**Product**
A pop-up rotor sprinkler for sports fields and parks. It sits in the ground, rises when the water comes on, sweeps a jet to and fro over a set arc, and sinks again at shut-off.

**Who needs it and why**
- Grounds crews, who water at night from timed valves. There is no power at the heads.
- Play goes on over the heads, and sandy soil wears and jams them.

**Fit**
- Screws onto a G1 male pipe end.
- At most 225 mm tall when closed; goes into an 80 mm bored hole.
- At most 60 mm across at turf level, with a soft top.
- Rises at least 90 mm.
- At most 0.6 kg.

**Water**
- Working pressure 2.5 to 6.9 bar (100 psi); fully up by 1.5 bar.
- 30 to 45 L/min at 4 bar, thrown at least 12 m, with the near ground watered too.
- Grit above 1.5 mm must not reach the drive or the nozzle.
- Pipes up to 2 m higher must not drain through the head.

**Use**
- Arc adjustable from 60° or less to full circle. Arc and throw are set from above.
- One full circle in 2 to 5 minutes.
- Turning the head by hand must not break it.
- Filter and nozzle can be reached without digging.
- Ten seasons: about 1,500 rises and 500 hours.

**Business**
- 200,000 a year.
- Factory cost at most 10 euros, assembled.
- The maker is a plastics moulder. Its moulds have no unscrewing cores, and their slides run only square to the mould's opening.

The designer's answer:

**What the water asks of the structure**

I take a riser 44.45 mm across, a stock 1 3/4 inch size. Its area is 1,552 mm², so 6.9 bar lifts it with 0.69 × 1,552 = 1,070 N. The stop at the top, the cap and its thread must bear that about 1,500 times. Sealed out to about 61.6 mm, the cap sees 0.69 × 2,980 = 2.1 kN.

The body is ABS. Its thinnest wall is the neck, 2.1 mm at a bore radius of 29.1 mm, so the hoop stress is 0.69 × 29.1 / 2.1 = 9.6 MPa. That is about a quarter of the strength of ABS.

**A riser that sand cannot score**

A bare plastic riser would be scratched where sand is dragged through the wiper. A steel tube strong enough to stand alone, say 1.5 mm thick, would weigh 0.18 kg over the clad length, and the drive would still need moulded seats inside it. I use an ABS tube clad in 0.4 mm stainless steel, which weighs 0.05 kg. This serves both the mass and the cost.

The ABS wall is 1.1 mm at its thinnest, a section of about 150 mm², so the full thrust pulls it with about 7 MPa. Its flange is 6 mm thick, with a skirt below to stiffen it. The flange also bends the wall, to an estimated 15 MPa in all.

The drive snaps into windows in the tube. Water gets under the steel through them, so an O-ring near the top stops it there.

**One spring for closing, holding and opening**

At shut-off, water standing 2 m higher pushes the riser up with 0.0196 × 1,552 = 30 N. At 1.5 bar the lift is 233 N. The return spring must lie between the two, over 100 mm of stroke.

A spring inside the riser would take the room of the drive, so it goes round the outside. It has 3.1 mm wire, 51.6 mm outside diameter and seven working coils, at about 1 N/mm. It gives 48 N closed and 149 N fully up. It leaves only 0.5 mm a side to the steel.

The same 48 N press a rubber disc under the riser onto the inlet's rim, so no separate check valve is needed.

**Turning slowly at any pressure**

A turbine drives the turret through gears. If all 40 L/min went through the two 4.4 × 3.5 mm jets, the water would reach 21.6 m/s and lose 2.3 bar. A sprung poppet therefore passes the surplus. It opens at 7 N on a 19 mm port, which is 0.25 bar, and this also steadies the turbine.

Five 3:1 steps and one of 2.2:1 give 535:1. The turret's 65-tooth internal gear on a 12-tooth pinion brings the total to about 2,900:1. At an estimated 1,000 rpm, a circle takes 2.9 minutes. Wet acetal gears on stainless pins need no grease and no sealed box, and cost less than brass.

At 6.9 bar the turret is pressed up against its PTFE washer with up to 212 N. At a friction of 0.15 and 9.3 mm radius that takes 0.30 N m, or 0.055 N m at the drive spindle. A ratchet clutch there slips at an estimated 0.15 N m, so a hand on the turret should not strip the teeth; their stress at that torque has yet to be worked out.

**Reversing next to the turret**

One way is to swap the turbine's jets. The trip happens at the turret, though, and the jets lie below the gearbox, so a link would have to pass through the water's way. I reverse at the last gear instead. A rocker carries three pinions, and either end pinion can mesh with the internal gear; one of them turns the opposite way through an idler.

Two tabs on the turret push a dog on a shift plate. They push it past the centre of two folded strip springs, and only then does the plate move the rocker. The springs drive it on across neutral, so the gears should not stall there.

One tab is fixed and the other is moved by a toothed shaft under the turret's top. A spring locks this shaft until a key pushes it down. At full circle the tabs overlap and show the dog only ramps, so it ducks under them.

**Water up the middle**

The water passes beside the gearbox and up a hollow drive shaft with a 10.2 mm bore. At 45 L/min it runs at 9.2 m/s, a velocity pressure of 0.4 bar. The jet leaves at 25°. A 5.2 mm round bore throws far and a 3.2 mm square port waters near ground. An M4 screw from above holds the nozzle in, and wound down it breaks up the jet to shorten the throw.

**Service from above**

The cap unscrews and the whole riser lifts out, while the body stays on its pipe. The cap's grip ribs begin 20 mm below the turf, where a hand reaches them only once the soil is cleared. The gaps between them are open from above, though, outside the boot. So the crew needs a steel tube key, one for a whole field, that passes over the top cover. Neither it nor the lifting key is in the model yet. The tube key is to have a 63 mm bore, a 2 mm wall and twelve teeth, 6 mm wide and 40 mm long, which are pressed through the soil into the gaps and turn the cap. Then the riser is pulled up by the lifting key, and its flange takes spring seat, wiper and cap along.

Packed soil, at an estimated 3 MPa, resists the teeth with 12 × 2 × 6 × 3 = 430 N, less than a person's weight. At an estimated shear strength of 0.05 MPa, the 61 mm of soil beside and above the cap hold it with 2π × 36² × 61 × 0.05 = 25,000 N mm, or 25 N m. I allow 30 N m with thread and seal. Shared by twelve ribs, that is 77 N on each and bends it at about 26 MPa, two thirds of the strength of ABS.
 The riser's flange has twelve notches for the body's four guide ribs, so it can be put back in steps of 30° to aim the arc. The screen snaps into the riser's foot and comes out alone. Its slots are 1.3 mm wide at most.

**Making it**

- At this volume nearly all plastic pieces are injection moulded: body, cap and riser tube in ABS, the drive and turret core in acetal, the nozzle in ASA for sunlight.
- Without unscrewing cores, the inlet's and cap's inner threads are cut after moulding. Two slides form the body's outer thread.
- The turret's socket lies at 25° and the slides run square, so a level slide cores the passage and a mill finishes the socket.
- The turret's steel sleeve is deep drawn, and its window is pierced afterwards. The riser's sleeve is cut from tube.
- Top cover, cap boot and wiper are compression moulded EPDM; flat seals are die cut.
- Coil springs are wound from stainless wire; the strip springs are stamped and folded. The turbine shaft is cut from wire and the drive spindle headed from it; both are knurled for the pieces pressed on them.
- Bought: the 2 mm gear pin and axles, M4 × 16 screw, PTFE washer and two O-rings.

**Order of assembly**

1. Stack the gears on the gearbox cap. Build the clutch on its spindle.
2. Put springs, shift plate and rocker on the deck; add case, clutch and pinions. Close the case, stake it and press on the turbine.
3. Press the steel on the riser tube. Insert the drive shaft with its seals, press on the arc ring, and spin weld the turret to the shaft while the riser is still empty.
4. Snap in drive, stator and screen. Add arc shaft, nozzle and screw.
5. Drop the riser into the body. Add spring, spring seat, wiper and cap, then the top cover.

**Check against the brief**

- G1 female inlet: met.
- Closed height 200.8 mm, width 72.4 mm, visible top 54 mm, rise 100 mm: met.
- Soft top: 3 mm of rubber at the centre; to be tested.
- Mass: estimated 0.46 kg; to be weighed.
- 6.9 bar: met in the body wall (9.6 MPa), the riser tube (7 MPa in plain pull, an estimated 15 MPa at the flange) and the thread between body and cap, whose weaker side, the body's, shears at 2,100 / (3 × 196 × 1.6) = 2.2 MPa. These sums leave out the bending of the body's floor and the stress peaks at the riser tube's snap windows, which must be worked out before release. The other pieces and endurance are to be tested.
- Up by 1.5 bar: to be tested. The spring needs 0.96 bar, and 84 N remain for weight and drag.
- 2 m of standing water: the spring has 18 N to spare for the wiper's drag; to be tested.
- Flow: 53 L/min at 4 bar before losses, an estimated 37 to 40 after them. Flow, throw and near watering are to be tested.
- Grit: met, 1.3 mm.
- Arc: met, 50° to full circle, set from above.
- Time for a circle, from 2.5 to 6.9 bar, and turning by hand: to be tested.
- Nozzle reached without digging: met, with the riser pulled up by a key. Filter: to be tested. The body stays buried, and the tube key turns the cap through the soil over it, with an estimated 30 N m. The ribs bear that if all twelve share it evenly; the effect of uneven teeth and of the notch at each rib's root is still to be calculated. Whether this works in packed soil, and how much sand then falls into the open body, is to be tested.
- Ten seasons: to be tested. At a half circle, 500 hours are about 20,000 reversals, and at the least arc of 50° about 75,000.
- Cost: not costed; pieces and assembly have to be priced against the 10 euros. Thin cladding, acetal gears, snap fits and stock pins serve it; the cut threads and the milled socket work against it.

Weak spots:

- The return spring is 3.5 mm from solid when fully up. If coils touch in the life test, the body can grow within the 225 mm.
- The disc opens only at about 0.67 bar, the price of firm closing.
- The strip springs work close to their fatigue limit. This stays open: their stress at dead centre needs a sum for 75,000 reversals, and a thinner or longer strip if it is too high.
- The dog overlaps the tabs by 1.7 mm, of which lift and play leave an estimated 1 mm under pressure. Tolerances and the washer's wear must be reckoned against that, and the tabs lengthened if too little is left.
- Above about 3 bar the arc setting may click over just before its stops, so full circle is set with the water off. Turning clockwise at full circle, the head may reverse once.
- The 10.2 mm shaft limits larger nozzles: 100 L/min would run at 20 m/s. The shift plate and the drive spindle's boss leave little room for a wider one, and the 45 L/min asked for do not need it.

design.py (build123d, millimetres) builds the pieces and their assembly, and ends with product, the parts list, where each made piece names the folder of its shop programs. Its other words: bodies: what moves as one, the first standing still; joins: how the copies of a body hold; joints: a tree, each at 0 in the pose drawn; after: joints that move first; holds_by: the pair that keeps a setting, or hand, or load; stops: copies that meet at the end of a range; couples: gears, screws, belts and cables; followers: pushed along until they touch; springs: their two ends; order: each copy with the way it comes from, and how far; show: about six seconds of the product at work; stands: false if it is held, hung or bolted down; mounted: what a wall, door or bench holds; comes_out: pulls right out; pushed: stays until it is moved on; bends: pressed aside as the other moves; in_place: wound, tied or threaded where it sits; limbs: a latch, tab or flap that bends as part of its piece; yearly: how many are made in a year; spec: the ratings, loads, sizes and flows of such a product; turn: leaves its place by turning; lead: screwed in along its way. Part 1 of 2:

FILE: design.py
"""Pop-up gear-driven turf rotor with a stainless-clad riser, G1 inlet."""
from math import acos, asin, atan2, cos, degrees, pi, radians, tan

from build123d import *


DRAFT = 0.009  # half a degree, as a slope
TAPER = degrees(DRAFT)
PLAY = 0.1  # running clearance a side
GEAR_PLAY = 0.05  # the same in the gears' bearings
TIGHT = 0.04  # press fit

# Body, heights from the floor
BODY_R, BODY_TOP_R, BODY_H, FOOT_R, FOOT_H = 30.2, 31.2, 154.5, 26, 8
COLLAR_R, COLLAR_Z, COLLAR_T, GUSSET_H = 36.2, 137.4, 2, 29
RIBS, RIB_W = 12, 2.8
BORE_R, FLOOR_Z, TROUGH_Z, SEAT_Z = 27.8, 11, 3, 23
INLET_D, INLET_PITCH, INLET_CORE, INLET_L = 33.25, 2.309, 30.3, 18  # G1 pipe thread, ISO 228
GUIDE_R, GUIDE_W, GUIDE_TOP, GUIDE_TURN = 26.5, 3.8, 126, 15  # ribs that guide the riser and key the spring seat

# The cap's thread, a stub trapezoid of 30 degrees
NECK_D, NECK_PITCH, NECK_CORE, NECK_PLAY, NECK_CREST, NECK_FLANK, NECK_TURNS, NECK_Z = 65, 3, 62.4, 0.15, 1, 15, 3, 142

# Cap, boot, wiper and spring seat
CAP_Z = COLLAR_Z + COLLAR_T
CAP_R, CAP_H, CAP_NECK_R, CAP_BEAD_Z, CAP_RIB_H, CAP_TURN = 34.6, 47.5, 25, 16, 41, -11
BOOT_Z, BOOT_H = 177.5, 10.8
CAP_THREAD_L, CAP_RELIEF_W, CAP_GROOVE_W = 12, 4.5, 1.2
GROOVE_R, GROOVE_Z, GROOVE_W = CAP_NECK_R - 0.5, 42, 2.8  # takes the boot's bead
WIPER_T, WIPER_LIP, SPRING_TOP, FINGER_L = 2, 2.8, 149.4, 30
CEILING = BODY_H + WIPER_T - CAP_Z

# Riser, heights from the underside of its flange
STROKE, RISE, REST_Z = 100, 91.2, 12
RISER_Z = REST_Z + RISE
RISER_R, STEEL = 1.75 * 25.4 / 2, 0.4  # 1 3/4 inch tube
RISER_H = 146
STEEL_BEND, RISER_HOLE, TURRET_HOLE = 0.8, 41.4, 38.6  # the sleeves turn in at the seam
CLAD_R = RISER_R - STEEL + TIGHT
FLANGE_T, SKIRT_H, SHOULDER_R, SHOULDER_Z = 6, 7, 22.3, 34  # the flange stops 1 kN, and its skirt stiffens it
CROWN_Z, CROWN_T = 133.6, 4.2
SLEEVE_L = RISER_H - SHOULDER_Z - 0.2
STOP_Z = REST_Z + STROKE + FLANGE_T
SCREEN_Z, SCREEN_H, DISC_R, DISC_T, LEG_R, LEG_W = 12.8, 19, 17.3, 2, 19, 5
CLAD_SEAL_D, CLAD_SEAL_Z, DIMPLE_Z = 41, CROWN_Z + CROWN_T / 2, SHOULDER_Z + 4
LEAD_IN, LEAD_IN_L = 0.25, 0.9  # chamfers that slide over O-rings
SPRING_D, SPRING_WIRE, SPRING_FREE = 51.6, 3.1, 179  # wire as thick as the coiler needs at this diameter
SPRING_L = SPRING_TOP - RISER_Z - FLANGE_T

# Drive stack inside the riser, from the top down
SEAL_T, WASHER_T, ARC_HUB_H, WEB_T, REVERSER_H, DECK_H, CASE_H, HOOD_H, PLATE_T = 1, 1.5, 3.8, 1.5, 18.4, 16, 27, 17, 1.8
ARC_HUB_R, SEAL_BORE, SEAL_D = 12.3, 17.6, 24
WEB_Z = CROWN_Z - SEAL_T - WASHER_T - ARC_HUB_H
DECK_Z = WEB_Z - WEB_T - REVERSER_H
CASE_Z = DECK_Z - DECK_H - CASE_H
STATOR_Z = CASE_Z - HOOD_H
DECK_SEAT_R, LEDGE_R, KEYS, KEY_W, LAND, STACK_PLAY = 20.1, 19.45, (60, 120, 240, 300), 4, 3, 0.2
STATOR_R, STATOR_T = DECK_SEAT_R + (DECK_Z - LAND - STATOR_Z) * DRAFT - STACK_PLAY, LAND
CASE_R = STATOR_R - HOOD_H * DRAFT
FOOT_BORE_R = DECK_SEAT_R + (DECK_Z - LAND + SKIRT_H) * DRAFT
SCREEN_R = FOOT_BORE_R - (SKIRT_H + SCREEN_Z + SCREEN_H) * DRAFT - PLAY

# Deck, stator and screen each snap into two windows of the riser; the float takes up the stack's tolerance
HOOK_W, HOOK_GAP, BARB, BARB_H = 5, 7.4, 0.9, 3
DECK_HOOK_Z, STATOR_HOOK_Z, SCREEN_HOOK_Z = -13, 7, 6
WINDOWS = [(DECK_Z + DECK_HOOK_Z, 0.2), (STATOR_Z + STATOR_HOOK_Z, 0.6), (SCREEN_Z + SCREEN_HOOK_Z, 0.6)]  # catch, float

# Stator, bypass valve and turbine
JET_R, JET_W, JET_H, JET_RISE = 14, 4.4, 3.5, 36
PORT_R, GUIDE_L, POPPET_LIFT, STEM_D, STUD_D = 9.5, 11, 4.5, 4, 3
RETAINER_R, RETAINER_H, RETAINER_T = 6, 6, 1.5
BYPASS_D, BYPASS_WIRE, BYPASS_FREE = 8.6, 0.7, 32
STEM_L = GUIDE_L + POPPET_LIFT + RETAINER_H
BYPASS_L = STEM_L - RETAINER_T - STATOR_T
TURBINE_Z, TURBINE_R, VANES, VANE_H = 5.5, 17.6, 16, 5

# Gears: 3 to the fifth x 2.2 = 535 : 1 in the box, then 5.4 : 1 at the bull gear
MODULE, BACKLASH, SHIFT, PINION_SHIFT = 0.5, 0.1, 0.3, 0.25
SMALL, LARGE, OUTPUT, PINION, RING = 10, 30, 22, 12, 65
STAGES, LAYER, WHEEL_W, OUTPUT_W, PIN_D, PIN_L, PIN_Z, CASE_STUD_D = 5, 3.6, 2.4, 6.8, 2, 32, -3.5, 2.4
SHAFT_L, SHAFT_Z, OUTPUT_Z = 32, TURBINE_Z + VANE_H - 2.3, STAGES * LAYER + 0.1
WELL_R, WELL_D, WELL_H = 3, 2.4, 0.6  # sinks a wheel's gate below the face that it runs on
KNURL_BITE = 0.02  # a hub's bore is so much smaller than the shaft that is knurled under it
PINION_SPACING = 6.2  # between two of the shifted pinions
RING_R = MODULE * (RING - PINION) / 2  # where a pinion meshes with a ring

# Slip clutch, heights from the output gear's underside; it lets go at about 0.15 N m on the drive spindle
CLUTCH_Z = CASE_Z + OUTPUT_Z
CLUTCH_R, CLUTCH_H, CLUTCH_RISE, CLUTCH_COLLAR_H = 4.45, 15.1, 0.7, 4.5
CLUTCH_D, CLUTCH_WIRE, CLUTCH_FREE, CLUTCH_L, CLUTCH_SEAT = 6, 0.9, 15.2, 11.5, 2.1
SPINDLE_HEAD_T, JOURNAL_D, COLLAR_SEAT_D, SPINDLE_D = 1.4, 4, 3.4, 3

# Reverser, heights from the deck
PIVOT, IDLER_R, MESH_R, ROCK, THROW = Vector(0, 12), 12.15, RING_R + GEAR_PLAY, 9, 27  # MESH_R allows for the bearings' play
ARM_Z, ARM_T, PINION_Z, PINION_W, AXLE_L, AXLE_BOSS_D, PEG_D = 5.4, 2, 8, 7.8, 14, 4.2, 2.6
HORN_R, HORN_W, HORN_END, WING_OFFSET, TIE_W, TIE_T = 11.6, 4.6, 8, 3, 4.4, 1.6
TIE_Z = PINION_Z + PINION_W + 2 * PLAY
SHIFT_R, SHIFT_SINK, ANVIL_R, ANVIL_ARC = 7.7, 1, 15, 17.5
DOG_Z, DOG_W, DOG_T, DOG_ROOT, DOG_ROOT_W, DOG_CATCH = ARM_Z + ARM_T, 4, 1, -5.2, 23, 1.7
NOTCH_R, POST_R, NOTCH_D = 8.3, 16.5, 1  # the round seats of the over-centre springs
STRIP_T, STRIP_W, STRIP_FOOT, STRIP_BEND, STRIP_LEG, STRIP_FREE = 0.25, 4.8, 2.1, 1, 5.6, 9  # made 9 degrees wider than it sits

# Drive shaft and arc setting
TUBE_R, TAIL_R, WATER_R, SLEEVE_R, CORD, GLAND_H = 7, 6.2, 5.1, 8.5, 1.5, 2.1
GLAND, GLAND_TOP = 0.8 * CORD, 0.6 + GLAND_H
FLARE, FLARE_L = 0.35, 1.2  # leads the water into the shaft
RIM_R, RING_W, FIXED_R, MOVABLE_R, TAB_T, TAB_L, TAB_FLAT, TAB_BACK, TAB_ARM = 17.85, 8, 17, 18.05, 0.85, 10.5, 2.2, 25, 36
RIM_H, TAIL_Z = WEB_T + REVERSER_H - PINION_Z, DECK_Z - WEB_Z - 4.5
ARC_LEAST, ARC_LEAD, OVERRUN = 50, 90, 25  # least arc, turn still to go to the fixed tab, what the two trips add to an arc
ARC_RING_Z, ARC_RING_R, ARC_RING_T, ARC_RING_H = CROWN_Z + CROWN_T + 0.2, 18.9, 2.5, 8.5
TONGUE = 36  # degrees of the arc ring's rim that can spring out at each stop

# Turret, heights from its lower edge
SEAM, TURRET_H, COVER_R, COVER_LIP_R, COVER_H = 0.6, 30.7, 23.3, 27, 11.5
TURRET_Z = RISER_H + SEAM
CORE_H, CORE_RIM_R, CORE_BEAD_R, BOSS_H, ELBOW_H = 39.2, 20.8, 22, 36.3, 19
HUB_END, WELD_Z, WELD_L = -6, 1.7, 2.5  # the hub's shear joint on the drive shaft, drawn as welded
WELD_SHEAR = 0.2  # as moulded it is so much tighter a side
WELD_R = TUBE_R - (TURRET_Z + WELD_Z - WEB_Z - 1.1) * DRAFT
DOWELS, DOWEL_R, LUG_W = 6, 20.1, 3
LIFT_AT, LIFT_R, LIFT_ROOF, KEY_L, KEY_T = Vector(-13, 5), 4.4, 3, 7, 1.8  # lifting socket, and the key's blade
TRAJECTORY, NOZZLE_AT = 25, Vector(-3, -17.3, 17.1)
JET = Plane(NOZZLE_AT, x_dir=(1, 0, 0), z_dir=Vector(0, -1, 0).rotate(Axis.X, -TRAJECTORY))
NOZZLE_R, NOZZLE_BORE, SIDE_PORT, EAR, EAR_R = 8.2, 5.2, 3.2, Vector(13.8, -0.6), 4.3
EAR_Z, SPOUT_Z, PLUG_Z, LIP_Z, SOCKET_Z, BEND_Z = -3, -3.2, -7, -10, -10.3, -17  # depths behind the nozzle's rim
LIP_R, LIP_EAR_R, LIP_T, LIP_GRIP, PLUG_PLAY = 5.5, 3.3, 1, 0.03, 0.05  # the nozzle's sealing lip
MOUTH_R, MOUTH_EAR_R, MARK_TURN = 9.4, 6.1, 52
PRY_TURN = 260  # under the nozzle, clear of the wall that ties its ear to the range screw
SCREW_AT, SCREW_D, SCREW_L, SCREW_PITCH = Vector(NOZZLE_AT.X, -15.5, 22.6), 4, 16, 0.7

# Arc lock: a spring lifts the arc shaft's pinion into a toothed hole until the key pushes it down
ARC_SHAFT_AT, KEY_HEAD_R, KEY_HEAD_Z, KEY_HEAD_TOP, KEEPER_R = Vector(0, RING_R), 4.5, 27.8, 34.8, 3.8
LOCK_Z, LOCK_T, LOCK_PUSH, ARC_PINION_TOP = 0.5, 2.5, 2.2, 2
LOCK_D, LOCK_WIRE, LOCK_FREE, LOCK_L = 8.6, 0.6, 41, KEY_HEAD_Z - LOCK_Z - LOCK_T


def polar(radius, angle):
    return Vector(radius, 0).rotate(Axis.Z, angle)


def bearing(way):
    return degrees(atan2(way.Y, way.X))


def beside(point, distance, radius, side):
    """The place that lies at a distance from a point and at a radius from the main axis."""
    apart = acos((radius**2 + point.length**2 - distance**2) / (2 * radius * point.length))
    return polar(radius, bearing(point) + side * degrees(apart))


# Gear centres; the rocker's axles are measured from its pivot, with the rocker at mid swing
PIN_AT = beside(PIVOT, MODULE * (SMALL + OUTPUT) / 2, MODULE * (SMALL + LARGE) / 2, 1)
CHAMBER_TURN = bearing(PIN_AT) - 17
CASE_STUDS = [Vector(2, side * 13.5).rotate(Axis.Z, CHAMBER_TURN) for side in (1, -1)]
IDLER_AT = beside(PIVOT, PINION_SPACING, IDLER_R, 1)
AXLES = [(beside(PIVOT, PINION_SPACING, MESH_R, -1) - PIVOT).rotate(Axis.Z, -ROCK),
         (IDLER_AT - PIVOT).rotate(Axis.Z, ROCK),
         (beside(IDLER_AT, PINION_SPACING, MESH_R, 1) - PIVOT).rotate(Axis.Z, ROCK)]
HORN_AT = PIVOT + (polar(HORN_R, HORN_END) - PIVOT).rotate(Axis.Z, ROCK)
WING_FACING = bearing(HORN_AT) + degrees(acos((WING_OFFSET + HORN_W / 2 + 0.05) / HORN_AT.length)) - THROW
STRIP_WAY = Vector(POST_R, 0) - polar(NOTCH_R, THROW)
STRIP_SPAN = STRIP_WAY.length + NOTCH_D - 0.04
STRIP_LOOP = STRIP_SPAN / 2 - STRIP_FOOT - STRIP_BEND - STRIP_T

# Bearings of the tabs' steep edges; the arc is set to full circle, where the tabs overlap
DOG_ARC = 2 * degrees(asin(DOG_W / 2 / FIXED_R))
FIXED_TAB = THROW - 90 + DOG_ARC / 2 + ARC_LEAD
MOVABLE_TAB = FIXED_TAB + degrees(asin(TAB_FLAT / FIXED_R)) - 360
ARC_RANGE = [0, FIXED_TAB - DOG_ARC - (ARC_LEAST - OVERRUN) - MOVABLE_TAB]


def outline(*points, on=Plane.XZ):
    """A polygon; on the XZ plane it is a half section in (radius, height)."""
    with BuildSketch(on) as sketch:
        with BuildLine():
            Polyline(*points, close=True)
        make_face()
    return sketch.sketch


def turned(*points, mode=Mode.ADD):
    return revolve(outline(*points), Axis.Z, mode=mode)


def pins(diameter, z0, z1, *places, mode=Mode.ADD):
    """Round pins, or holes, from z0 up to z1."""
    with BuildSketch(Plane.XY.offset(z0)) as sketch:
        with Locations(*places or [(0, 0)]):
            Circle(diameter / 2)
    return extrude(sketch.sketch, z1 - z0, mode=mode)


def spindle(diameter, length):
    """A drafted pin that hangs from z = 0, or stands on it if its length is negative."""
    return turned((0, 0), (diameter / 2, 0), (diameter / 2 - abs(length) * DRAFT, -length), (0, -length), mode=Mode.PRIVATE)


def stake_head(diameter):
    """The head that hangs from z = 0 once a stud has been heat staked."""
    return turned((0, 0), (diameter, 0), (0.55 * diameter, -0.6 * diameter), (0, -0.6 * diameter), mode=Mode.PRIVATE)


def sector(r0, r1, start, end, z):
    with BuildSketch(Plane.XY.offset(z)) as sketch:
        with BuildLine():
            arcs = [CenterArc((0, 0), r, start, end - start) for r in (r0, r1)]
            for t in (0, 1):
                Line(arcs[0] @ t, arcs[1] @ t)
        make_face()
    return sketch.sketch


def teeth(count, z=0, shift=0, tip=1, root=1.25, thin=BACKLASH / 2):
    """A 20 degree involute gear with a tooth on +x; below the base circle its roots are fully round."""
    pitch, pressure = MODULE * count / 2, radians(20)
    base, inner, outer = pitch * cos(pressure), pitch + MODULE * (shift - root), pitch + MODULE * (shift + tip)
    start = max(base, inner)

    def flank(r):
        roll = acos(min(1, base / r))
        half = (MODULE * (pi / 2 + 2 * shift * tan(pressure)) - thin) / (2 * pitch)
        return degrees(half + tan(pressure) - pressure - tan(roll) + roll)

    with BuildLine() as tooth:
        for side in (-1, 1):
            ThreePointArc(*[polar(r, side * flank(r)) for r in (start, (start + outer) / 2, outer)])
        Line(polar(outer, -flank(outer)), polar(outer, flank(outer)))
        ThreePointArc(polar(start, flank(start)), polar(inner, 180 / count), polar(start, 360 / count - flank(start)))
    with BuildSketch(Plane.XY.offset(z)) as sketch:
        make_face([edge.rotate(Axis.Z, 360 * i / count) for i in range(count) for edge in tooth.edges()])
    return sketch.sketch


def pinion_teeth(z=0):
    return teeth(PINION, z, PINION_SHIFT, tip=0.95)


def ring_gaps(z):
    """The room inside a ring gear, with a gap on +x; its teeth are short, to clear the small pinions."""
    return teeth(RING, z, PINION_SHIFT, tip=1.2, root=0.75, thin=-BACKLASH)


def teardrop(a, ra, b, rb):
    """Two circles and their tangents."""
    way, flare = bearing(b - a), degrees(acos((ra - rb) / (b - a).length))
    with BuildSketch() as sketch:
        with BuildLine():
            big = CenterArc(a, ra, way + flare, 360 - 2 * flare)
            small = CenterArc(b, rb, way - flare, 2 * flare)
            Line(big @ 1, small @ 0)
            Line(small @ 1, big @ 0)
        make_face()
    return sketch.sketch


def mouth(grow=0):
    return teardrop(Vector(), MOUTH_R + grow, EAR, MOUTH_EAR_R + grow)


def plug(grow=0):
    """The nozzle's section: the round barrel and the ear that carries the side port."""
    with BuildSketch() as sketch:
        Circle(NOZZLE_R + grow)
        add(teardrop(Vector(0, 1.5), 6.4 + grow, EAR, EAR_R + grow))
    return sketch.sketch


def lip(grow=0):
    """The section of the lip behind the nozzle; only this much of the nozzle is under pressure."""
    return teardrop(Vector(), LIP_R + grow, EAR, LIP_EAR_R + grow)


def bend(grow=0):
    """The section that runs on along the jet into the hub's bore and takes the inner corner off the elbow."""
    return teardrop(Vector(0.7, -0.7), 4.2 + grow, Vector(5, -0.7), 3.7 + grow)


def ribs(z, height, *envelope):
    """A ring of drafted ribs that grow from height z, trimmed to a half section."""
    with BuildPart() as part:
        with BuildSketch(Plane.XY.offset(z)):
            with PolarLocations(30, RIBS):
                Rectangle(16, RIB_W)
        extrude(amount=height, taper=TAPER)
        turned(*envelope, mode=Mode.INTERSECT)
    return part.part


def trip_tab(radius, top, hand):
    """A tab with its steep edge on +x and a ramp behind it; the edge leans back, so that a forced turret ducks the dog."""
    edge = DECK_Z + DOG_Z - WEB_Z
    tip = edge - DOG_CATCH
    lean, back = (top - tip) * DRAFT + 0.04, DOG_CATCH * tan(radians(TAB_BACK))
    with BuildPart() as part:
        extrude(outline((-hand * lean, top), (0, edge), (hand * back, tip), (hand * TAB_FLAT, tip), (hand * TAB_L, -RIM_H),
                        (hand * (TAB_L + lean), top), on=Plane.YZ), 20, dir=(1, 0, 0))
        turned((radius, tip), (radius + TAB_T, tip), (radius + TAB_T + lean, top), (radius - lean, top), mode=Mode.INTERSECT)
    return part.part


def hooks(radius, root, catch):
    """Two snap arms that hang, or stand, from the height root; their barbs lead in upward and catch downward."""
    swell = abs(root - catch) * DRAFT
    barb = [(radius + BARB, catch), (radius + BARB, catch + 0.6), (radius + swell, catch + BARB_H)]
    if root > catch:
        arm = [(radius, root), (radius - 1.4, root), (radius - 1.2, catch)]
    else:
        arm = [(radius - 1.1, catch + BARB_H), (radius - 1.3, root), (radius, root), (radius + swell, catch)]
    with BuildPart() as part:
        turned(*barb, *arm)
        Box(50, HOOK_W, 50, mode=Mode.INTERSECT)
    return part.part


def trapezoid(inner, outer, width, z, turns):
    """Turns of the cap's thread that start on +x at height z; the width is that at the outer radius."""
    half = width / 2 + (outer - inner) * tan(radians(NECK_FLANK))
    section = outline((inner, -half), (outer, -width / 2), (outer, width / 2), (inner, half))
    turn = sweep(section, Edge.make_helix(NECK_PITCH, NECK_PITCH, outer), is_frenet=True, mode=Mode.PRIVATE)
    return [turn.moved(Pos(Z=z + i * NECK_PITCH)) for i in range(turns)]


def dimples(radius, diameter, z):
    """Two round plugs that stand outward from a radius."""
    with BuildPart() as part:
        with BuildSketch(Plane.YZ.offset(radius)), Locations((0, z)):
            Circle(diameter / 2)
        extrude(amount=2)
        mirror(about=Plane.YZ)
    return part.part


def bore_at(z):
    return BORE_R + (z - FLOOR_Z) * DRAFT

def make_body():
    gusset_z, neck_r = COLLAR_Z - GUSSET_H, NECK_CORE / 2
    with BuildPart() as part:
        turned((INLET_D / 2 + 0.5, 0), (FOOT_R, 0), (FOOT_R + 0.2, FOOT_H - 0.8), (BODY_R - 0.6, FOOT_H - 0.6),
               (BODY_R, FOOT_H), (BODY_TOP_R, gusset_z - 0.5), (BODY_TOP_R + 0.4, COLLAR_Z), (COLLAR_R - 0.3, COLLAR_Z),
               (COLLAR_R, COLLAR_Z + 0.6), (COLLAR_R, CAP_Z), (neck_r + 0.6, CAP_Z), (neck_r, CAP_Z + 0.6), (neck_r, BODY_H),
               (bore_at(BODY_H), BODY_H), (BORE_R, FLOOR_Z), (BORE_R - 0.6, FLOOR_Z - 0.5), (24.9, FLOOR_Z - 1), (23.8, FLOOR_Z - 2),
               (23.7, TROUGH_Z + 0.8), (22.9, TROUGH_Z), (20.3, TROUGH_Z), (19.5, TROUGH_Z + 0.8),
               (19.2, SEAT_Z - 1.5), (16.6, SEAT_Z), (INLET_CORE / 2, SEAT_Z),
               (INLET_CORE / 2 + 0.1, INLET_L), (INLET_D / 2, INLET_L), (INLET_D / 2, 0.5))
        add(ribs(COLLAR_Z, -GUSSET_H, (30, gusset_z), (BODY_TOP_R + 0.1, gusset_z), (COLLAR_R - 0.4, COLLAR_Z), (30, COLLAR_Z)))
        add(ribs(FOOT_H, -FOOT_H, (25, 0), (FOOT_R + 0.4, 0), (BODY_R - 0.1, FOOT_H), (25, FOOT_H)))
        with BuildSketch(Plane.XY.offset(FLOOR_Z - 1)):
            with PolarLocations(GUIDE_R + 1.8, 4, GUIDE_TURN):
                Rectangle(3.6, GUIDE_W)
        extrude(amount=GUIDE_TOP - FLOOR_Z + 1, taper=TAPER)
        add(trapezoid(neck_r - 0.2, NECK_D / 2 - NECK_PLAY, NECK_CREST, NECK_Z, NECK_TURNS))
    return part.part


def groove(z, grip=0):
    """The groove round the cap's neck, from its ramp up to its catching edge."""
    return [(GROOVE_R - grip, z + 0.6), (GROOVE_R - grip, z + GROOVE_W - 0.1), (CAP_NECK_R - grip, z + GROOVE_W)]

def cap_thread_z():
    """Where the groove crosses the cap's +x, a turn before its mouth; its lower flank bears on the body's thread."""
    slack = (CAP_GROOVE_W - NECK_CREST) / 2 + NECK_PLAY * tan(radians(NECK_FLANK))
    return NECK_Z - CAP_Z + slack + NECK_PITCH * (CAP_TURN / 360 - 2) - 0.02


def cap_moulding():
    """The cap before its thread is cut."""
    z, crest = CAP_BEAD_Z, NECK_CORE / 2 + NECK_PLAY
    with BuildPart() as part:
        turned((NECK_D / 2 - 0.3, 0), (CAP_R - 0.1, 0), (CAP_R + 0.1, z - 1), (35.7, z - 1), (COLLAR_R, z - 0.4),
               (COLLAR_R, z + 0.4), (35.7, z + 1), (CAP_R, z + 1), (CAP_R - 0.1, z + 3.6), (CAP_NECK_R + 0.3, z + 5),
               (CAP_NECK_R, GROOVE_Z), *groove(GROOVE_Z), (CAP_NECK_R - 0.2, CAP_H),
               (RISER_R + 0.3, CAP_H), (RISER_R + 0.7, CEILING), (crest - 0.05, CEILING), (crest + 0.11, 0.8))
        fillet(part.edges().filter_by(GeomType.CIRCLE).filter_by_position(Axis.Z, z + 3.5, z + 3.7), 2)
        add(ribs(z, -z, (33, 0), (35.8, 0), (36, z), (33, z)))
        add(ribs(z, CAP_RIB_H - z, (24, z + 3), (33, z + 3), (33, z), (35.9, z), (35.4, CAP_RIB_H - 5.5),
                 (34.8, CAP_RIB_H - 4), (31.2, CAP_RIB_H), (24, CAP_RIB_H)))
    return part.part


def make_cap():
    with BuildPart() as part:
        add(cap_moulding())
        pins(NECK_D + 0.1, CAP_THREAD_L, CAP_THREAD_L + CAP_RELIEF_W, mode=Mode.SUBTRACT)
        for turn in trapezoid(NECK_CORE / 2 - 0.05, NECK_D / 2, CAP_GROOVE_W, cap_thread_z(), NECK_TURNS + 3):
            add(turn, mode=Mode.SUBTRACT)
    return part.part


def make_boot():
    seat, top = CAP_Z + CAP_RIB_H - BOOT_Z, CAP_Z + CAP_H - BOOT_Z
    with BuildPart() as part:
        turned((29, 0), (31.1, 0), (30.5, 3.5), (26.4, 7), (26.9, 7.3), (26.9, BOOT_H - 1.1), (25.7, BOOT_H),
               (RISER_R + 0.6, BOOT_H), (RISER_R + 0.6, top), (CAP_NECK_R - 0.4, top),
               *reversed(groove(CAP_Z + GROOVE_Z - BOOT_Z, 0.2)), (CAP_NECK_R - 0.2, seat), (28.8, seat))
        notch = extrude(outline((-2.6, 0), (2.6, 0), (1.5, seat), (-1.5, seat), on=Plane.YZ), 4, both=True, mode=Mode.PRIVATE)
        with PolarLocations(30, RIBS):
            add(notch, mode=Mode.SUBTRACT)
    return part.part


def make_wiper():
    """Its flange seals cap to body, its lip seals on the riser sleeve; both are drawn unsqueezed."""
    with BuildPart() as part:
        turned((RISER_R + 0.6, WIPER_T), (31.1, WIPER_T), (31.1, 0), (30.8, -0.4), (29.5, -0.4), (29.2, 0), (24.2, 0),
               (RISER_R + 0.95, -WIPER_LIP), (RISER_R - 0.25, -WIPER_LIP), (RISER_R - 0.25, 1.2 - WIPER_LIP),
               (RISER_R + 0.6, 0))
    return part.part


def make_spring_seat():
    """Its ledge takes the spring and its skirt stops the riser's flange.

    Slots key it to the body's ribs, and four fingers fill notches of the flange, so that the raised riser cannot turn.
    """
    top, ledge, bore = BODY_H - STOP_Z, SPRING_TOP - STOP_Z, RISER_R + 0.25
    half, slot = GUIDE_W / 2, GUIDE_W - 2 * (STOP_Z - FLOOR_Z) * DRAFT + 2 * PLAY
    tip = half - FINGER_L * DRAFT
    finger = extrude(outline((-half, 0), (-tip, 4 - FINGER_L), (-0.5, -FINGER_L), (0.5, -FINGER_L), (tip, 4 - FINGER_L), (half, 0),
                             on=Plane.YZ), 30, dir=(1, 0, 0), mode=Mode.PRIVATE)
    with BuildPart() as part:
        pins(60, 0, top)
        with PolarLocations(0, 4, 360 / RIBS):
            add(finger)
        turned((GUIDE_R + 0.6, -FINGER_L), (bore_at(STOP_Z - FINGER_L) - 0.4, -FINGER_L), (bore_at(BODY_H) - 0.2, top),
               (25.8, top), (25.7, ledge + 2), (bore, ledge + 2), (bore, ledge), (GUIDE_R, ledge), mode=Mode.INTERSECT)
        with BuildSketch(), PolarLocations(BORE_R, 4):
            Rectangle(4, slot)
        extrude(amount=GUIDE_TOP - STOP_Z + 1, taper=TAPER, mode=Mode.SUBTRACT)
    return part.part


def make_tube(outer, wall, length):
    """A coil spring's envelope, or a washer."""
    with BuildPart() as part:
        pins(outer, 0, length)
        pins(outer - 2 * wall, 0, length, mode=Mode.SUBTRACT)
    return part.part


def make_retraction_spring():
    return make_tube(SPRING_D, SPRING_WIRE, SPRING_L)


def make_bypass_spring():
    return make_tube(BYPASS_D, BYPASS_WIRE, BYPASS_L)


def make_clutch_spring():
    return make_tube(CLUTCH_D, CLUTCH_WIRE, CLUTCH_L)


def make_lock_spring():
    return make_tube(LOCK_D, LOCK_WIRE, LOCK_L)


def make_shaft_seal():
    """It backs the thrust washer, and the water's lift presses both shut."""
    return make_tube(SEAL_D, (SEAL_D - SEAL_BORE) / 2, SEAL_T)


def make_thrust_washer():
    return make_tube(20.9, 1.8, WASHER_T)  # DIN 7603 A 17 x 21


def make_check_disc():
    return make_tube(2 * DISC_R, DISC_R - STEM_D / 2, DISC_T)


def keys(z, grow=0):
    """The keys under the riser's ledge, or the deck's notches for them."""
    with BuildSketch(Plane.XY.offset(z)) as sketch:
        with Locations(*[Rot(Z=angle) * Pos(LEDGE_R + 0.55, 0) for angle in KEYS]):
            Rectangle(1.1 + 2 * grow, KEY_W + 2 * grow)
    return sketch.sketch


def make_riser_tube():
    top, well, crown_r = RISER_H - STEEL, CROWN_Z + CROWN_T, LEDGE_R - (CROWN_Z - DECK_Z) * DRAFT
    seal_r, seal_z = CLAD_SEAL_D / 2 + 0.05, CLAD_SEAL_Z - GLAND_H / 2
    with BuildPart() as part:
        turned((FOOT_BORE_R + 0.7, -SKIRT_H), (23.2, -SKIRT_H), (23.3, -1), (24.3, 0), (BORE_R - 0.3, 0.6),
               (BORE_R - 0.2, FLANGE_T - 0.05), (SHOULDER_R + 0.4, FLANGE_T + 0.04), (SHOULDER_R + 0.2, FLANGE_T + 0.6),
               (SHOULDER_R, FLANGE_T + 4), (SHOULDER_R, SHOULDER_Z), (CLAD_R, SHOULDER_Z + 0.05), (CLAD_R, top - STEEL_BEND),
               (CLAD_R - STEEL_BEND, top), (19.7, top), (19.6, well + 0.6), (19, well), (SLEEVE_R + PLAY, well),
               (SLEEVE_R + PLAY, CROWN_Z), (crown_r - 1.5, CROWN_Z), (crown_r, CROWN_Z - 1.5), (LEDGE_R, DECK_Z),
               (DECK_SEAT_R, DECK_Z), (DECK_SEAT_R, DECK_Z - LAND), (FOOT_BORE_R, 1.5 - SKIRT_H))
        turned((seal_r, seal_z), (23, seal_z - 0.2), (23, seal_z + GLAND_H + 0.2), (seal_r, seal_z + GLAND_H), mode=Mode.SUBTRACT)
        extrude(keys(DECK_Z), 0.5 - LAND)
        with BuildSketch(), PolarLocations(GUIDE_R + 1.25, RIBS, GUIDE_TURN):
            Rectangle(3, GUIDE_W + 0.35)
        extrude(amount=FLANGE_T + 1, taper=TAPER, mode=Mode.SUBTRACT)
        for catch, slack in WINDOWS:
            with Locations((0, 0, catch + BARB_H / 2)):
                Box(50, HOOK_W + 1, BARB_H + 2 * slack, mode=Mode.SUBTRACT)
        add(dimples(DECK_SEAT_R, 2.5, DIMPLE_Z), mode=Mode.SUBTRACT)
    return part.part


def cup(radius, length, corner):
    with BuildPart() as part:
        pins(2 * radius, 0, length)
        fillet(part.edges().sort_by(Axis.Z)[0], corner)
    return part.part


def sleeve(length, hole):
    """A thin steel tube whose end on z = 0 turns in to a narrow rim."""
    with BuildPart() as part:
        add(cup(RISER_R, length, STEEL_BEND + STEEL))
        add(Pos(Z=STEEL) * cup(RISER_R - STEEL, length, STEEL_BEND), mode=Mode.SUBTRACT)
        pins(hole, 0, STEEL, mode=Mode.SUBTRACT)
    return part.part


def sleeve_lead_in():
    bore, z = RISER_R - STEEL, SLEEVE_L - 2 * LEAD_IN_L
    return turned((0, z), (bore - LEAD_IN, z), (bore + LEAD_IN, SLEEVE_L), (0, SLEEVE_L), mode=Mode.PRIVATE)


def make_riser_sleeve():
    # Two dimples near its foot lock it to the riser tube
    z = RISER_H - DIMPLE_Z
    with BuildPart() as part:
        add(dimples(RISER_R - 2 * STEEL, 2.4, z))
        pins(2 * RISER_R - STEEL, 0, SLEEVE_L, mode=Mode.INTERSECT)
        add(sleeve(SLEEVE_L, RISER_HOLE))
        add([dimples(RISER_R - STEEL, 1.7, z), sleeve_lead_in()], mode=Mode.SUBTRACT)
    return part.part


def rim_notches():
    # They key the turret sleeve to the core's dowels
    with BuildSketch() as sketch, PolarLocations(DOWEL_R - 0.5, DOWELS):
        Rectangle(2, LUG_W + 2 * PLAY)
    return sketch.sketch


def make_turret_sleeve():
    with BuildPart() as part:
        add(sleeve(TURRET_H, TURRET_HOLE))
        extrude(rim_notches(), STEEL, mode=Mode.SUBTRACT)
        extrude(JET.offset(-8) * mouth(), 20, mode=Mode.SUBTRACT)
    return part.part


def stud():
    """It hangs from z = 0, passes through a retainer and is staked under it."""
    return spindle(STUD_D, RETAINER_H) + Pos(Z=-RETAINER_H) * stake_head(STUD_D)


def screen_hollow():
    return turned((0, 2.5), (DISC_R - 1.3, 2.5), (DISC_R - 0.4, SCREEN_H), (0, SCREEN_H), mode=Mode.PRIVATE)


def make_screen():
    """Two hooks hold it in the riser, and it comes out alone; three legs pass the check disc's load up to the stator."""
    rim, ring_z = SCREEN_R, SCREEN_H - LAND
    with BuildPart() as part:
        add(hooks(rim, ring_z, SCREEN_HOOK_Z))
        turned((0, 0), (DISC_R + 0.2, 0), (DISC_R + 0.7, ring_z), (rim, ring_z), (rim, SCREEN_H), (0, SCREEN_H))
        add(screen_hollow(), mode=Mode.SUBTRACT)
        with BuildSketch(), PolarLocations(DISC_R - 0.1, 36):
            Rectangle(2.8, 1.3)
        extrude(amount=ring_z, taper=TAPER, mode=Mode.SUBTRACT)
        with BuildSketch(Plane.XY.offset(SCREEN_H)), PolarLocations(LEG_R, 3, 90):
            Rectangle(1.8, LEG_W)
        extrude(amount=STATOR_Z - STATOR_T - SCREEN_Z - SCREEN_H, taper=TAPER)
        add(spindle(STEM_D, DISC_T))
        add(stud().moved(Pos(Z=-DISC_T)))
    return part.part


def make_retainer():
    with BuildPart() as part:
        turned((0, 0), (RETAINER_R, 0), (RETAINER_R, RETAINER_T), (3.2, RETAINER_T), (3.1, RETAINER_H), (0, RETAINER_H))
        pins(STUD_D + PLAY, 0, RETAINER_H, mode=Mode.SUBTRACT)
    return part.part


def jet_ramp(height, width):
    """A wedge that rises from the stator's underside to a jet's mouth."""
    run = (height + STATOR_T) / tan(radians(JET_RISE))
    return extrude(outline((-run, -STATOR_T), (0, height), (0, -STATOR_T), on=Plane.YZ), width / 2, both=True, mode=Mode.PRIVATE)


def make_stator():
    with BuildPart() as part:
        with PolarLocations(JET_R, 2):
            add(jet_ramp(JET_H + 1.4, JET_W + 2))
        with BuildSketch():
            Circle(STATOR_R)
            Circle(PORT_R, mode=Mode.SUBTRACT)
            with PolarLocations(PORT_R / 2 + 1, 3, 90):
                Rectangle(PORT_R, 1.6)
            Circle(BYPASS_D / 2 + 0.3)
        extrude(amount=-STATOR_T)
        with PolarLocations(JET_R, 2):
            add(jet_ramp(JET_H, JET_W), mode=Mode.SUBTRACT)
        add(hooks(STATOR_R, 0, STATOR_HOOK_Z))
        turned((0, -GUIDE_L), (3.1, -GUIDE_L), (3.3, -STATOR_T), (0, -STATOR_T))
        add(spindle(STEM_D + 2 * PLAY, GUIDE_L), mode=Mode.SUBTRACT)
    return part.part


def make_poppet():
    with BuildPart() as part:
        pins(2 * PORT_R + 2, 0, 2)
        add(spindle(STEM_D, STEM_L - RETAINER_H))
        add(stud().moved(Pos(Z=RETAINER_H - STEM_L)))
    return part.part


def make_turbine():
    with BuildPart() as part:
        with BuildSketch():
            Circle(12.4)
            Circle(11.2, mode=Mode.SUBTRACT)
            with PolarLocations((TURBINE_R + 11.8) / 2, VANES):
                Rectangle(TURBINE_R - 11.8, 1.1)
        extrude(amount=VANE_H)
        with BuildSketch(Plane.XY.offset(VANE_H - 2.5)):
            with PolarLocations(6.3, 4):
                Rectangle(11, 1.6)
        extrude(amount=2.5)
        pins(5.4, VANE_H - 2.5, VANE_H + 2.7)
        pins(PIN_D - KNURL_BITE, 0, 10, mode=Mode.SUBTRACT)
    return part.part


def chamber(z, grow=0):
    """The room round the gears; the water passes outside it."""
    with BuildSketch(Plane.XY.offset(z)) as sketch:
        with Locations(polar(13, CHAMBER_TURN)):
            SlotOverall(43 + 2 * grow, 22.6 + 2 * grow, rotation=CHAMBER_TURN)
    return sketch.sketch


def hook_gaps(z, height):
    """Gaps in a ring, in which two hooks can bend."""
    with BuildPart() as part:
        with BuildSketch(Plane.XY.offset(z)), PolarLocations(19.5, 2):
            Rectangle(5, HOOK_GAP)
        extrude(amount=height, taper=TAPER)
    return part.part


def make_gearbox_cap():
    """The case's two studs pilot and hold it; the stator's hooks stand in the gaps of its ring."""
    with BuildPart() as part:
        extrude(chamber(HOOD_H - PLATE_T, 1.2), PLATE_T)
        pins(6, HOOD_H - PLATE_T, HOOD_H, *CASE_STUDS)
        pins(38, 0, HOOD_H, mode=Mode.INTERSECT)
        turned((18.7, 0), (STATOR_R, 0), (CASE_R, HOOD_H), (18.7 - HOOD_H * DRAFT, HOOD_H))
        add(hook_gaps(0, STATOR_HOOK_Z + BARB_H + 1), mode=Mode.SUBTRACT)
        pins(5, TURBINE_Z + VANE_H + 2.9, HOOD_H)
        pins(PIN_D + 2 * GEAR_PLAY, 0, HOOD_H, mode=Mode.SUBTRACT)
        add(Pos(PIN_AT + (0, 0, HOOD_H)) * spindle(5, 1.2 - PIN_Z))
        pins(PIN_D - TIGHT, HOOD_H + PIN_Z, HOOD_H, PIN_AT, mode=Mode.SUBTRACT)
        pins(CASE_STUD_D + GEAR_PLAY, 0, HOOD_H, *CASE_STUDS, mode=Mode.SUBTRACT)
    return part.part


def make_gearbox_case():
    lean, pin_top = CASE_H * DRAFT, PIN_Z + PIN_L + 0.3
    with BuildPart() as part:
        extrude(chamber(0, 1), CASE_H, taper=-TAPER)
        with Locations(*CASE_STUDS):
            add(Pos(Z=CASE_H) * spindle(4.2, CASE_H))
            add(spindle(CASE_STUD_D, PLATE_T))
            add(Pos(Z=-PLATE_T) * stake_head(CASE_STUD_D))
        extrude(chamber(0), CASE_H - PLATE_T, taper=TAPER, mode=Mode.SUBTRACT)
        pins(38, -CASE_H, CASE_H, mode=Mode.INTERSECT)
        turned((18.5, 0), (CASE_R, 0), (CASE_R - lean, CASE_H), (18.5 - lean, CASE_H))
        add(Pos(Z=CASE_H) * spindle(4.8, CASE_H - OUTPUT_Z))
        pins(PIN_D + 2 * GEAR_PLAY, 0, CASE_H, mode=Mode.SUBTRACT)
        pins(4.6, CASE_H, pin_top + 1.1, PIN_AT)
        pins(PIN_D + TIGHT, 0, pin_top, PIN_AT, mode=Mode.SUBTRACT)
        pins(2 * (CLUTCH_R - OUTPUT_W * DRAFT + PLAY), 0, CASE_H, PIVOT, mode=Mode.SUBTRACT)
        with BuildSketch(Plane.XY.offset(CASE_H)), PolarLocations(18.9, 2):  # lugs that key it to the deck
            Rectangle(1.2, HOOK_GAP - 3 * PLAY)
        extrude(amount=2.5)
    return part.part


def make_turbine_pinion():
    with BuildPart() as part:
        extrude(teeth(SMALL, shift=SHIFT, tip=0.9), LAYER - 0.2)
        pins(PIN_D - KNURL_BITE, 0, LAYER, mode=Mode.SUBTRACT)
    return part.part


def compound(pinion):
    with BuildPart() as part:
        extrude(teeth(LARGE, shift=-SHIFT), WHEEL_W)
        add(pinion)
        pins(WELL_D, 0, WELL_H, (WELL_R, 0), mode=Mode.SUBTRACT)
        pins(PIN_D + 2 * GEAR_PLAY, 0, CASE_H, mode=Mode.SUBTRACT)
    return part.part


def make_compound_gear():
    return compound(extrude(teeth(SMALL, WHEEL_W, SHIFT, tip=0.9), 2 * LAYER - WHEEL_W - 0.2))


def make_final_gear():
    """Its long pinion bears the clutch's torque; it is drafted against the output gear, so their flanks lie parallel."""
    return compound(extrude(teeth(SMALL, WHEEL_W, SHIFT, tip=0.9, thin=0), LAYER + OUTPUT_W - WHEEL_W, taper=TAPER))


def clutch_ribs(z, reach):
    """A cross of ribs with 45 degree flanks."""
    half = 0.3 + CLUTCH_RISE
    rib = extrude(outline((-half, z), (half, z), (0.3, z + CLUTCH_RISE), (-0.3, z + CLUTCH_RISE)), reach, both=True,
                  mode=Mode.PRIVATE)
    return rib + rib.rotate(Axis.Z, 90)

def make_output_gear():
    """It is loose on the drive spindle; the spring in its hub presses its ribs up into the clutch collar."""
    bore, roof = CLUTCH_D / 2 + 0.25, CLUTCH_SEAT + CLUTCH_L
    with BuildPart() as part:
        extrude(teeth(OUTPUT, OUTPUT_W, -SHIFT, tip=1.1, thin=0), -OUTPUT_W, taper=TAPER)
        turned((0, 0), (CLUTCH_R, 0), (CLUTCH_R - CLUTCH_H * DRAFT, CLUTCH_H), (0, CLUTCH_H))
        add(clutch_ribs(CLUTCH_H, CLUTCH_R - 0.3))
        turned((0, 0), (bore, 0), (bore - roof * DRAFT, roof), (0, roof), mode=Mode.SUBTRACT)
        pins(JOURNAL_D + 2 * GEAR_PLAY, 0, CLUTCH_H + CLUTCH_RISE, mode=Mode.SUBTRACT)
    return part.part


def make_clutch_collar():
    with BuildPart() as part:
        turned((0, 0), (CLUTCH_R - 0.2, 0), (CLUTCH_R - 0.25, CLUTCH_COLLAR_H), (0, CLUTCH_COLLAR_H))
        add(clutch_ribs(0, CLUTCH_R + 1), mode=Mode.SUBTRACT)
        pins(COLLAR_SEAT_D - KNURL_BITE, 0, CLUTCH_COLLAR_H, mode=Mode.SUBTRACT)
    return part.part


def spindle_profile():
    """Head for the clutch spring, journal for the output gear, seat for the collar, and the rocker's pivot."""
    end, collar, top = CLUTCH_SEAT - SPINDLE_HEAD_T, CLUTCH_H + CLUTCH_COLLAR_H, DECK_Z + TIE_Z + TIE_T - CLUTCH_Z
    head, journal, seat, pivot = (d / 2 for d in (CLUTCH_D, JOURNAL_D, COLLAR_SEAT_D, SPINDLE_D))
    return [(0, end), (head - 0.3, end), (head, CLUTCH_SEAT - 1), (head, CLUTCH_SEAT),
            (journal, CLUTCH_SEAT), (journal, CLUTCH_H - 0.3), (seat, CLUTCH_H), (seat, collar - 0.3), (pivot, collar),
            (pivot, top - 0.3), (pivot - 0.3, top), (0, top)]

def make_drive_spindle():
    """Drawn from the output gear's underside; knurled under the clutch collar and under the drive pinion."""
    with BuildPart() as part:
        turned(*spindle_profile())
    return part.part


def make_drive_pinion():
    with BuildPart() as part:
        extrude(pinion_teeth(), PINION_W)
        pins(SPINDLE_D - KNURL_BITE, 0, PINION_W, mode=Mode.SUBTRACT)
    return part.part


def make_reversing_pinion():
    with BuildPart() as part:
        extrude(pinion_teeth(), PINION_W)
        pins(PIN_D + 2 * GEAR_PLAY, 0, PINION_W, mode=Mode.SUBTRACT)
    return part.part


def tail_at(z):
    """The radius of the drive shaft's tail, at a height above the deck."""
    return TAIL_R - (WEB_Z - DECK_Z - z) * DRAFT


def make_deck():
    """Its long boss bears the drive spindle, and a recess keeps the shift plate until the drive shaft's tail comes in.

    The anvil at its front bears the dog while it shifts the rocker; at either end of its swing the dog can duck.
    """
    outer, peg, anvil = DECK_SEAT_R - PLAY, AXLES[2], DOG_Z - DOG_T - 0.2
    swing, bore, half = ROCK - degrees(PLAY / peg.length), tail_at(-2) + PLAY, polar(ANVIL_R, ANVIL_ARC).Y
    foot = CLUTCH_Z + CLUTCH_H + CLUTCH_COLLAR_H + 0.3 - DECK_Z
    with BuildPart() as part:
        extrude(outline((-half - 0.1, 0), (half + 0.1, 0), (half, anvil - 0.9), (half - 1.6, anvil), (1.6 - half, anvil),
                        (-half, anvil - 0.9)), 20, dir=(0, -1, 0))
        turned((ANVIL_R, 0), (ANVIL_R + 1.7, 0), (ANVIL_R + 1.6, anvil), (ANVIL_R + 0.1, anvil), mode=Mode.INTERSECT)
        turned((bore, -SHIFT_SINK), (SHIFT_R + 0.25, -SHIFT_SINK), (SHIFT_R + 0.25, 0), (outer, 0), (outer, -LAND),
               (outer - 0.1, -LAND), (outer - 0.25, -DECK_H), (18.3, -DECK_H), (18.1, -2), (9.3, -2), (8, -4), (bore, -4))
        add(hook_gaps(-DECK_H, DECK_H - LAND), mode=Mode.SUBTRACT)
        add(hooks(outer, -LAND, DECK_HOOK_Z))
        with Locations(PIVOT):
            add([spindle(6.4, -foot), spindle(6.4, PLAY - ARM_Z)])
        pins(SPINDLE_D + 2 * GEAR_PLAY, foot, ARM_Z, PIVOT, mode=Mode.SUBTRACT)
        with BuildSketch(), PolarLocations(POST_R, 2):
            Polygon((0, -1.5), (2.5, -2), (2.5, 2), (0, 1.5), align=None)
            Circle(NOTCH_D / 2, mode=Mode.SUBTRACT)
        extrude(amount=ARM_Z - 0.3)
        with BuildSketch():
            with BuildLine(mode=Mode.PRIVATE):
                track = CenterArc(PIVOT, peg.length, bearing(peg) - swing, 2 * swing)
            SlotArc(track, PEG_D + 2 * PLAY)
        extrude(amount=-4, mode=Mode.SUBTRACT)
        extrude(keys(0, PLAY), -LAND, mode=Mode.SUBTRACT)
    return part.part


def make_rocker():
    """It pivots on the drive spindle, right above the deck's boss; its lip keeps the shift plate down."""
    axle_z = TIE_Z + TIE_T - AXLE_L
    with BuildPart() as part:
        with BuildSketch(Plane.XY.offset(ARM_Z)):
            with BuildLine(mode=Mode.PRIVATE):
                crescent = CenterArc(-PIVOT, HORN_R, HORN_END, 180 - 2 * HORN_END)
            SlotArc(crescent, HORN_W)
            add(teardrop(Vector(), 3.2, Vector(0, -3.1), 2))
        extrude(amount=ARM_T)
        pins(SPINDLE_D + 1.8, ARM_Z, PINION_Z)
        pins(SPINDLE_D + 2 * GEAR_PLAY, 0, TIE_Z, mode=Mode.SUBTRACT)
        pins(AXLE_BOSS_D, axle_z - 1, PINION_Z, *AXLES)
        pins(AXLE_BOSS_D - 0.4, PLAY, axle_z, AXLES[2])
        pins(PEG_D, -2, PLAY, AXLES[2])
        pins(PIN_D - TIGHT, axle_z, PINION_Z, *AXLES, mode=Mode.SUBTRACT)
    return part.part


def make_rocker_arm():
    centres = [AXLES[0], Vector(), *AXLES[1:]]
    with BuildPart() as part:
        for a, b in zip(centres, centres[1:]):
            extrude(teardrop(a, TIE_W / 2, b, TIE_W / 2), TIE_T)
        pins(SPINDLE_D + 2.6, 0, TIE_T)
        pins(PIN_D - TIGHT, 0, TIE_T, *AXLES, mode=Mode.SUBTRACT)
        pins(SPINDLE_D + 2 * GEAR_PLAY, 0, TIE_T, mode=Mode.SUBTRACT)
    return part.part


def make_shift_plate():
    """Its wings meet the rocker's horns only once the springs are past centre.

    The dog is a thin three-cornered plate, rooted on the wings: stiff against a tab's push, soft under its ramp.
    """
    facing = polar(1, WING_FACING)
    wing_tip = (WING_OFFSET - DOG_ROOT * facing.Y) / facing.X
    with BuildPart() as part:
        pins(2 * SHIFT_R, -SHIFT_SINK, ARM_Z - 0.2)
        with BuildSketch(), PolarLocations(NOTCH_R, 2):
            Polygon((-1.5, -1.5), (0, -1.3), (0, 1.3), (-1.5, 1.5), align=None)
            Circle(NOTCH_D / 2, mode=Mode.SUBTRACT)
        extrude(amount=ARM_Z - 0.2)
        with BuildSketch(Plane.XY.offset(ARM_Z - 0.2)):
            Polygon((-wing_tip, DOG_ROOT), (wing_tip, DOG_ROOT), (0, WING_OFFSET / facing.Y), align=None)
        extrude(amount=ARM_T + 0.2)
        with BuildSketch(Plane.XY.offset(DOG_Z)):
            Polygon((-DOG_ROOT_W / 2, DOG_ROOT), (0, -16), (DOG_ROOT_W / 2, DOG_ROOT), align=None)
            with Locations((0, -16)):
                Rectangle(DOG_W, 8)
            Circle(MOVABLE_R + TAB_T, mode=Mode.INTERSECT)
            Circle(SHIFT_R + 1, mode=Mode.SUBTRACT)
        extrude(amount=-DOG_T)
        pins(2 * (tail_at(DOG_Z) + PLAY), -SHIFT_SINK, DOG_Z, mode=Mode.SUBTRACT)
    return part.part


def make_overcentre_spring():
    """A strip folded to an omega, its feet along x; both feet pivot in their seats, and at dead centre it is closed by 1.7 mm."""
    knee, loop = STRIP_BEND + STRIP_T / 2, STRIP_LOOP + STRIP_T / 2
    with BuildPart() as part:
        with BuildSketch():
            with BuildLine():
                way = Line((-STRIP_SPAN / 2, 0), (STRIP_FOOT - STRIP_SPAN / 2, 0))
                for radius, angle, run in (knee, -90, STRIP_LEG), (loop, 180, STRIP_LEG), (knee, -90, STRIP_FOOT):
                    bend = JernArc(way @ 1, way % 1, radius, angle)
                    way = Line(bend @ 1, bend @ 1 + (bend % 1) * run)
            trace(line_width=STRIP_T)
        extrude(amount=STRIP_W)
    return part.part


def make_drive_shaft():
    top, tail = TURRET_Z + WELD_Z - WEB_Z, TAIL_Z
    tail_r, tips, collar = TAIL_R + tail * DRAFT, 15.95, GLAND_TOP - GLAND_H
    with BuildPart() as part:
        extrude(sector(14, 18, MOVABLE_TAB + ARC_RANGE[1], MOVABLE_TAB + 360 - TAB_ARM, 0), 3)  # stops the arc sleeve's arm
        turned((14.5, 0), (17, 0), (16.9, 2.4), (14.6, 2.4), mode=Mode.INTERSECT)
        turned((0, -RIM_H), (RIM_R, -RIM_H), (RIM_R - RING_W * DRAFT, RING_W - RIM_H), (RIM_R - 0.25, 0), (0, 0))
        extrude(ring_gaps(-RIM_H), RING_W, mode=Mode.SUBTRACT)
        turned((0, -RIM_H), (tips + 0.6, -RIM_H), (tips, 0.4 - RIM_H), (tips, RING_W - RIM_H), (tips - 0.05, -WEB_T), (0, -WEB_T),
               mode=Mode.SUBTRACT)
        turned((0, tail), (tail_r - LEAD_IN, tail), (tail_r, tail + 0.5), (TAIL_R, 0), (TUBE_R + 1, 0), (TUBE_R + 0.9, collar),
               (TUBE_R, collar), (WELD_R, top - 0.5), (WELD_R - LEAD_IN, top), (0, top))
        turned((0, tail), (WATER_R + FLARE, tail), (WATER_R, tail + FLARE_L), (WATER_R + (top - tail) * DRAFT, top), (0, top),
               mode=Mode.SUBTRACT)
        add(trip_tab(FIXED_R, 0.1 - RIM_H, 1).rotate(Axis.Z, FIXED_TAB))
    return part.part


def make_arc_sleeve():
    """The narrow land on its hub runs on the thrust washer and is the turret's seal."""
    seat, gland = ARC_RING_Z - WEB_Z, TUBE_R + GLAND
    top, bore = seat + ARC_RING_T, TUBE_R + PLAY
    with BuildPart() as part:
        extrude(sector(11, MOVABLE_R + TAB_T + 0.13, -TAB_ARM, 0, 0), 2.6)
        add(trip_tab(MOVABLE_R, 0, -1))
        turned((gland + 0.35, 0), (ARC_HUB_R, 0), (ARC_HUB_R - 0.1, ARC_HUB_H - 0.9), (SLEEVE_R + 1.4, ARC_HUB_H),
               (SLEEVE_R, ARC_HUB_H), (SLEEVE_R - 0.07, seat), (SLEEVE_R - 0.4, seat), (SLEEVE_R - 0.4, top), (bore - 0.08, top),
               (bore - 0.08, seat), (bore, GLAND_TOP), (gland, GLAND_TOP), (gland, LEAD_IN_L))
        with BuildSketch(Plane.XY.offset(seat)):
            Rectangle(20, LUG_W)
        extrude(amount=ARC_RING_T, mode=Mode.SUBTRACT)
    return part.part


def idle_sector(beyond):
    """The part of the arc ring that its pinion never reaches, widened at both ends."""
    start, end = (bearing(ARC_SHAFT_AT) - MOVABLE_TAB - a for a in ARC_RANGE)
    return sector(15, 21, start - beyond, end + 360 + beyond, 0)


def make_arc_ring():
    """Its rim ends in two tongues, over which the pinion clicks when the key is turned against a stop."""
    with BuildPart() as part:
        turned((SLEEVE_R - 0.4 - TIGHT, 0), (ARC_RING_R - 0.05, 0), (ARC_RING_R, ARC_RING_T), (ARC_RING_R - 0.1, ARC_RING_H),
               (SLEEVE_R - 0.4 - TIGHT, ARC_RING_H))
        extrude(ring_gaps(ARC_RING_T), ARC_RING_H, mode=Mode.SUBTRACT)
        extrude(idle_sector(TONGUE), ARC_RING_T, mode=Mode.SUBTRACT)
        extrude(idle_sector(-12), ARC_RING_H, mode=Mode.SUBTRACT)
        with BuildSketch():
            with PolarLocations(SLEEVE_R - 0.3, 2):
                Rectangle(2, LUG_W - 0.1)
        extrude(amount=ARC_RING_T)
    return part.part
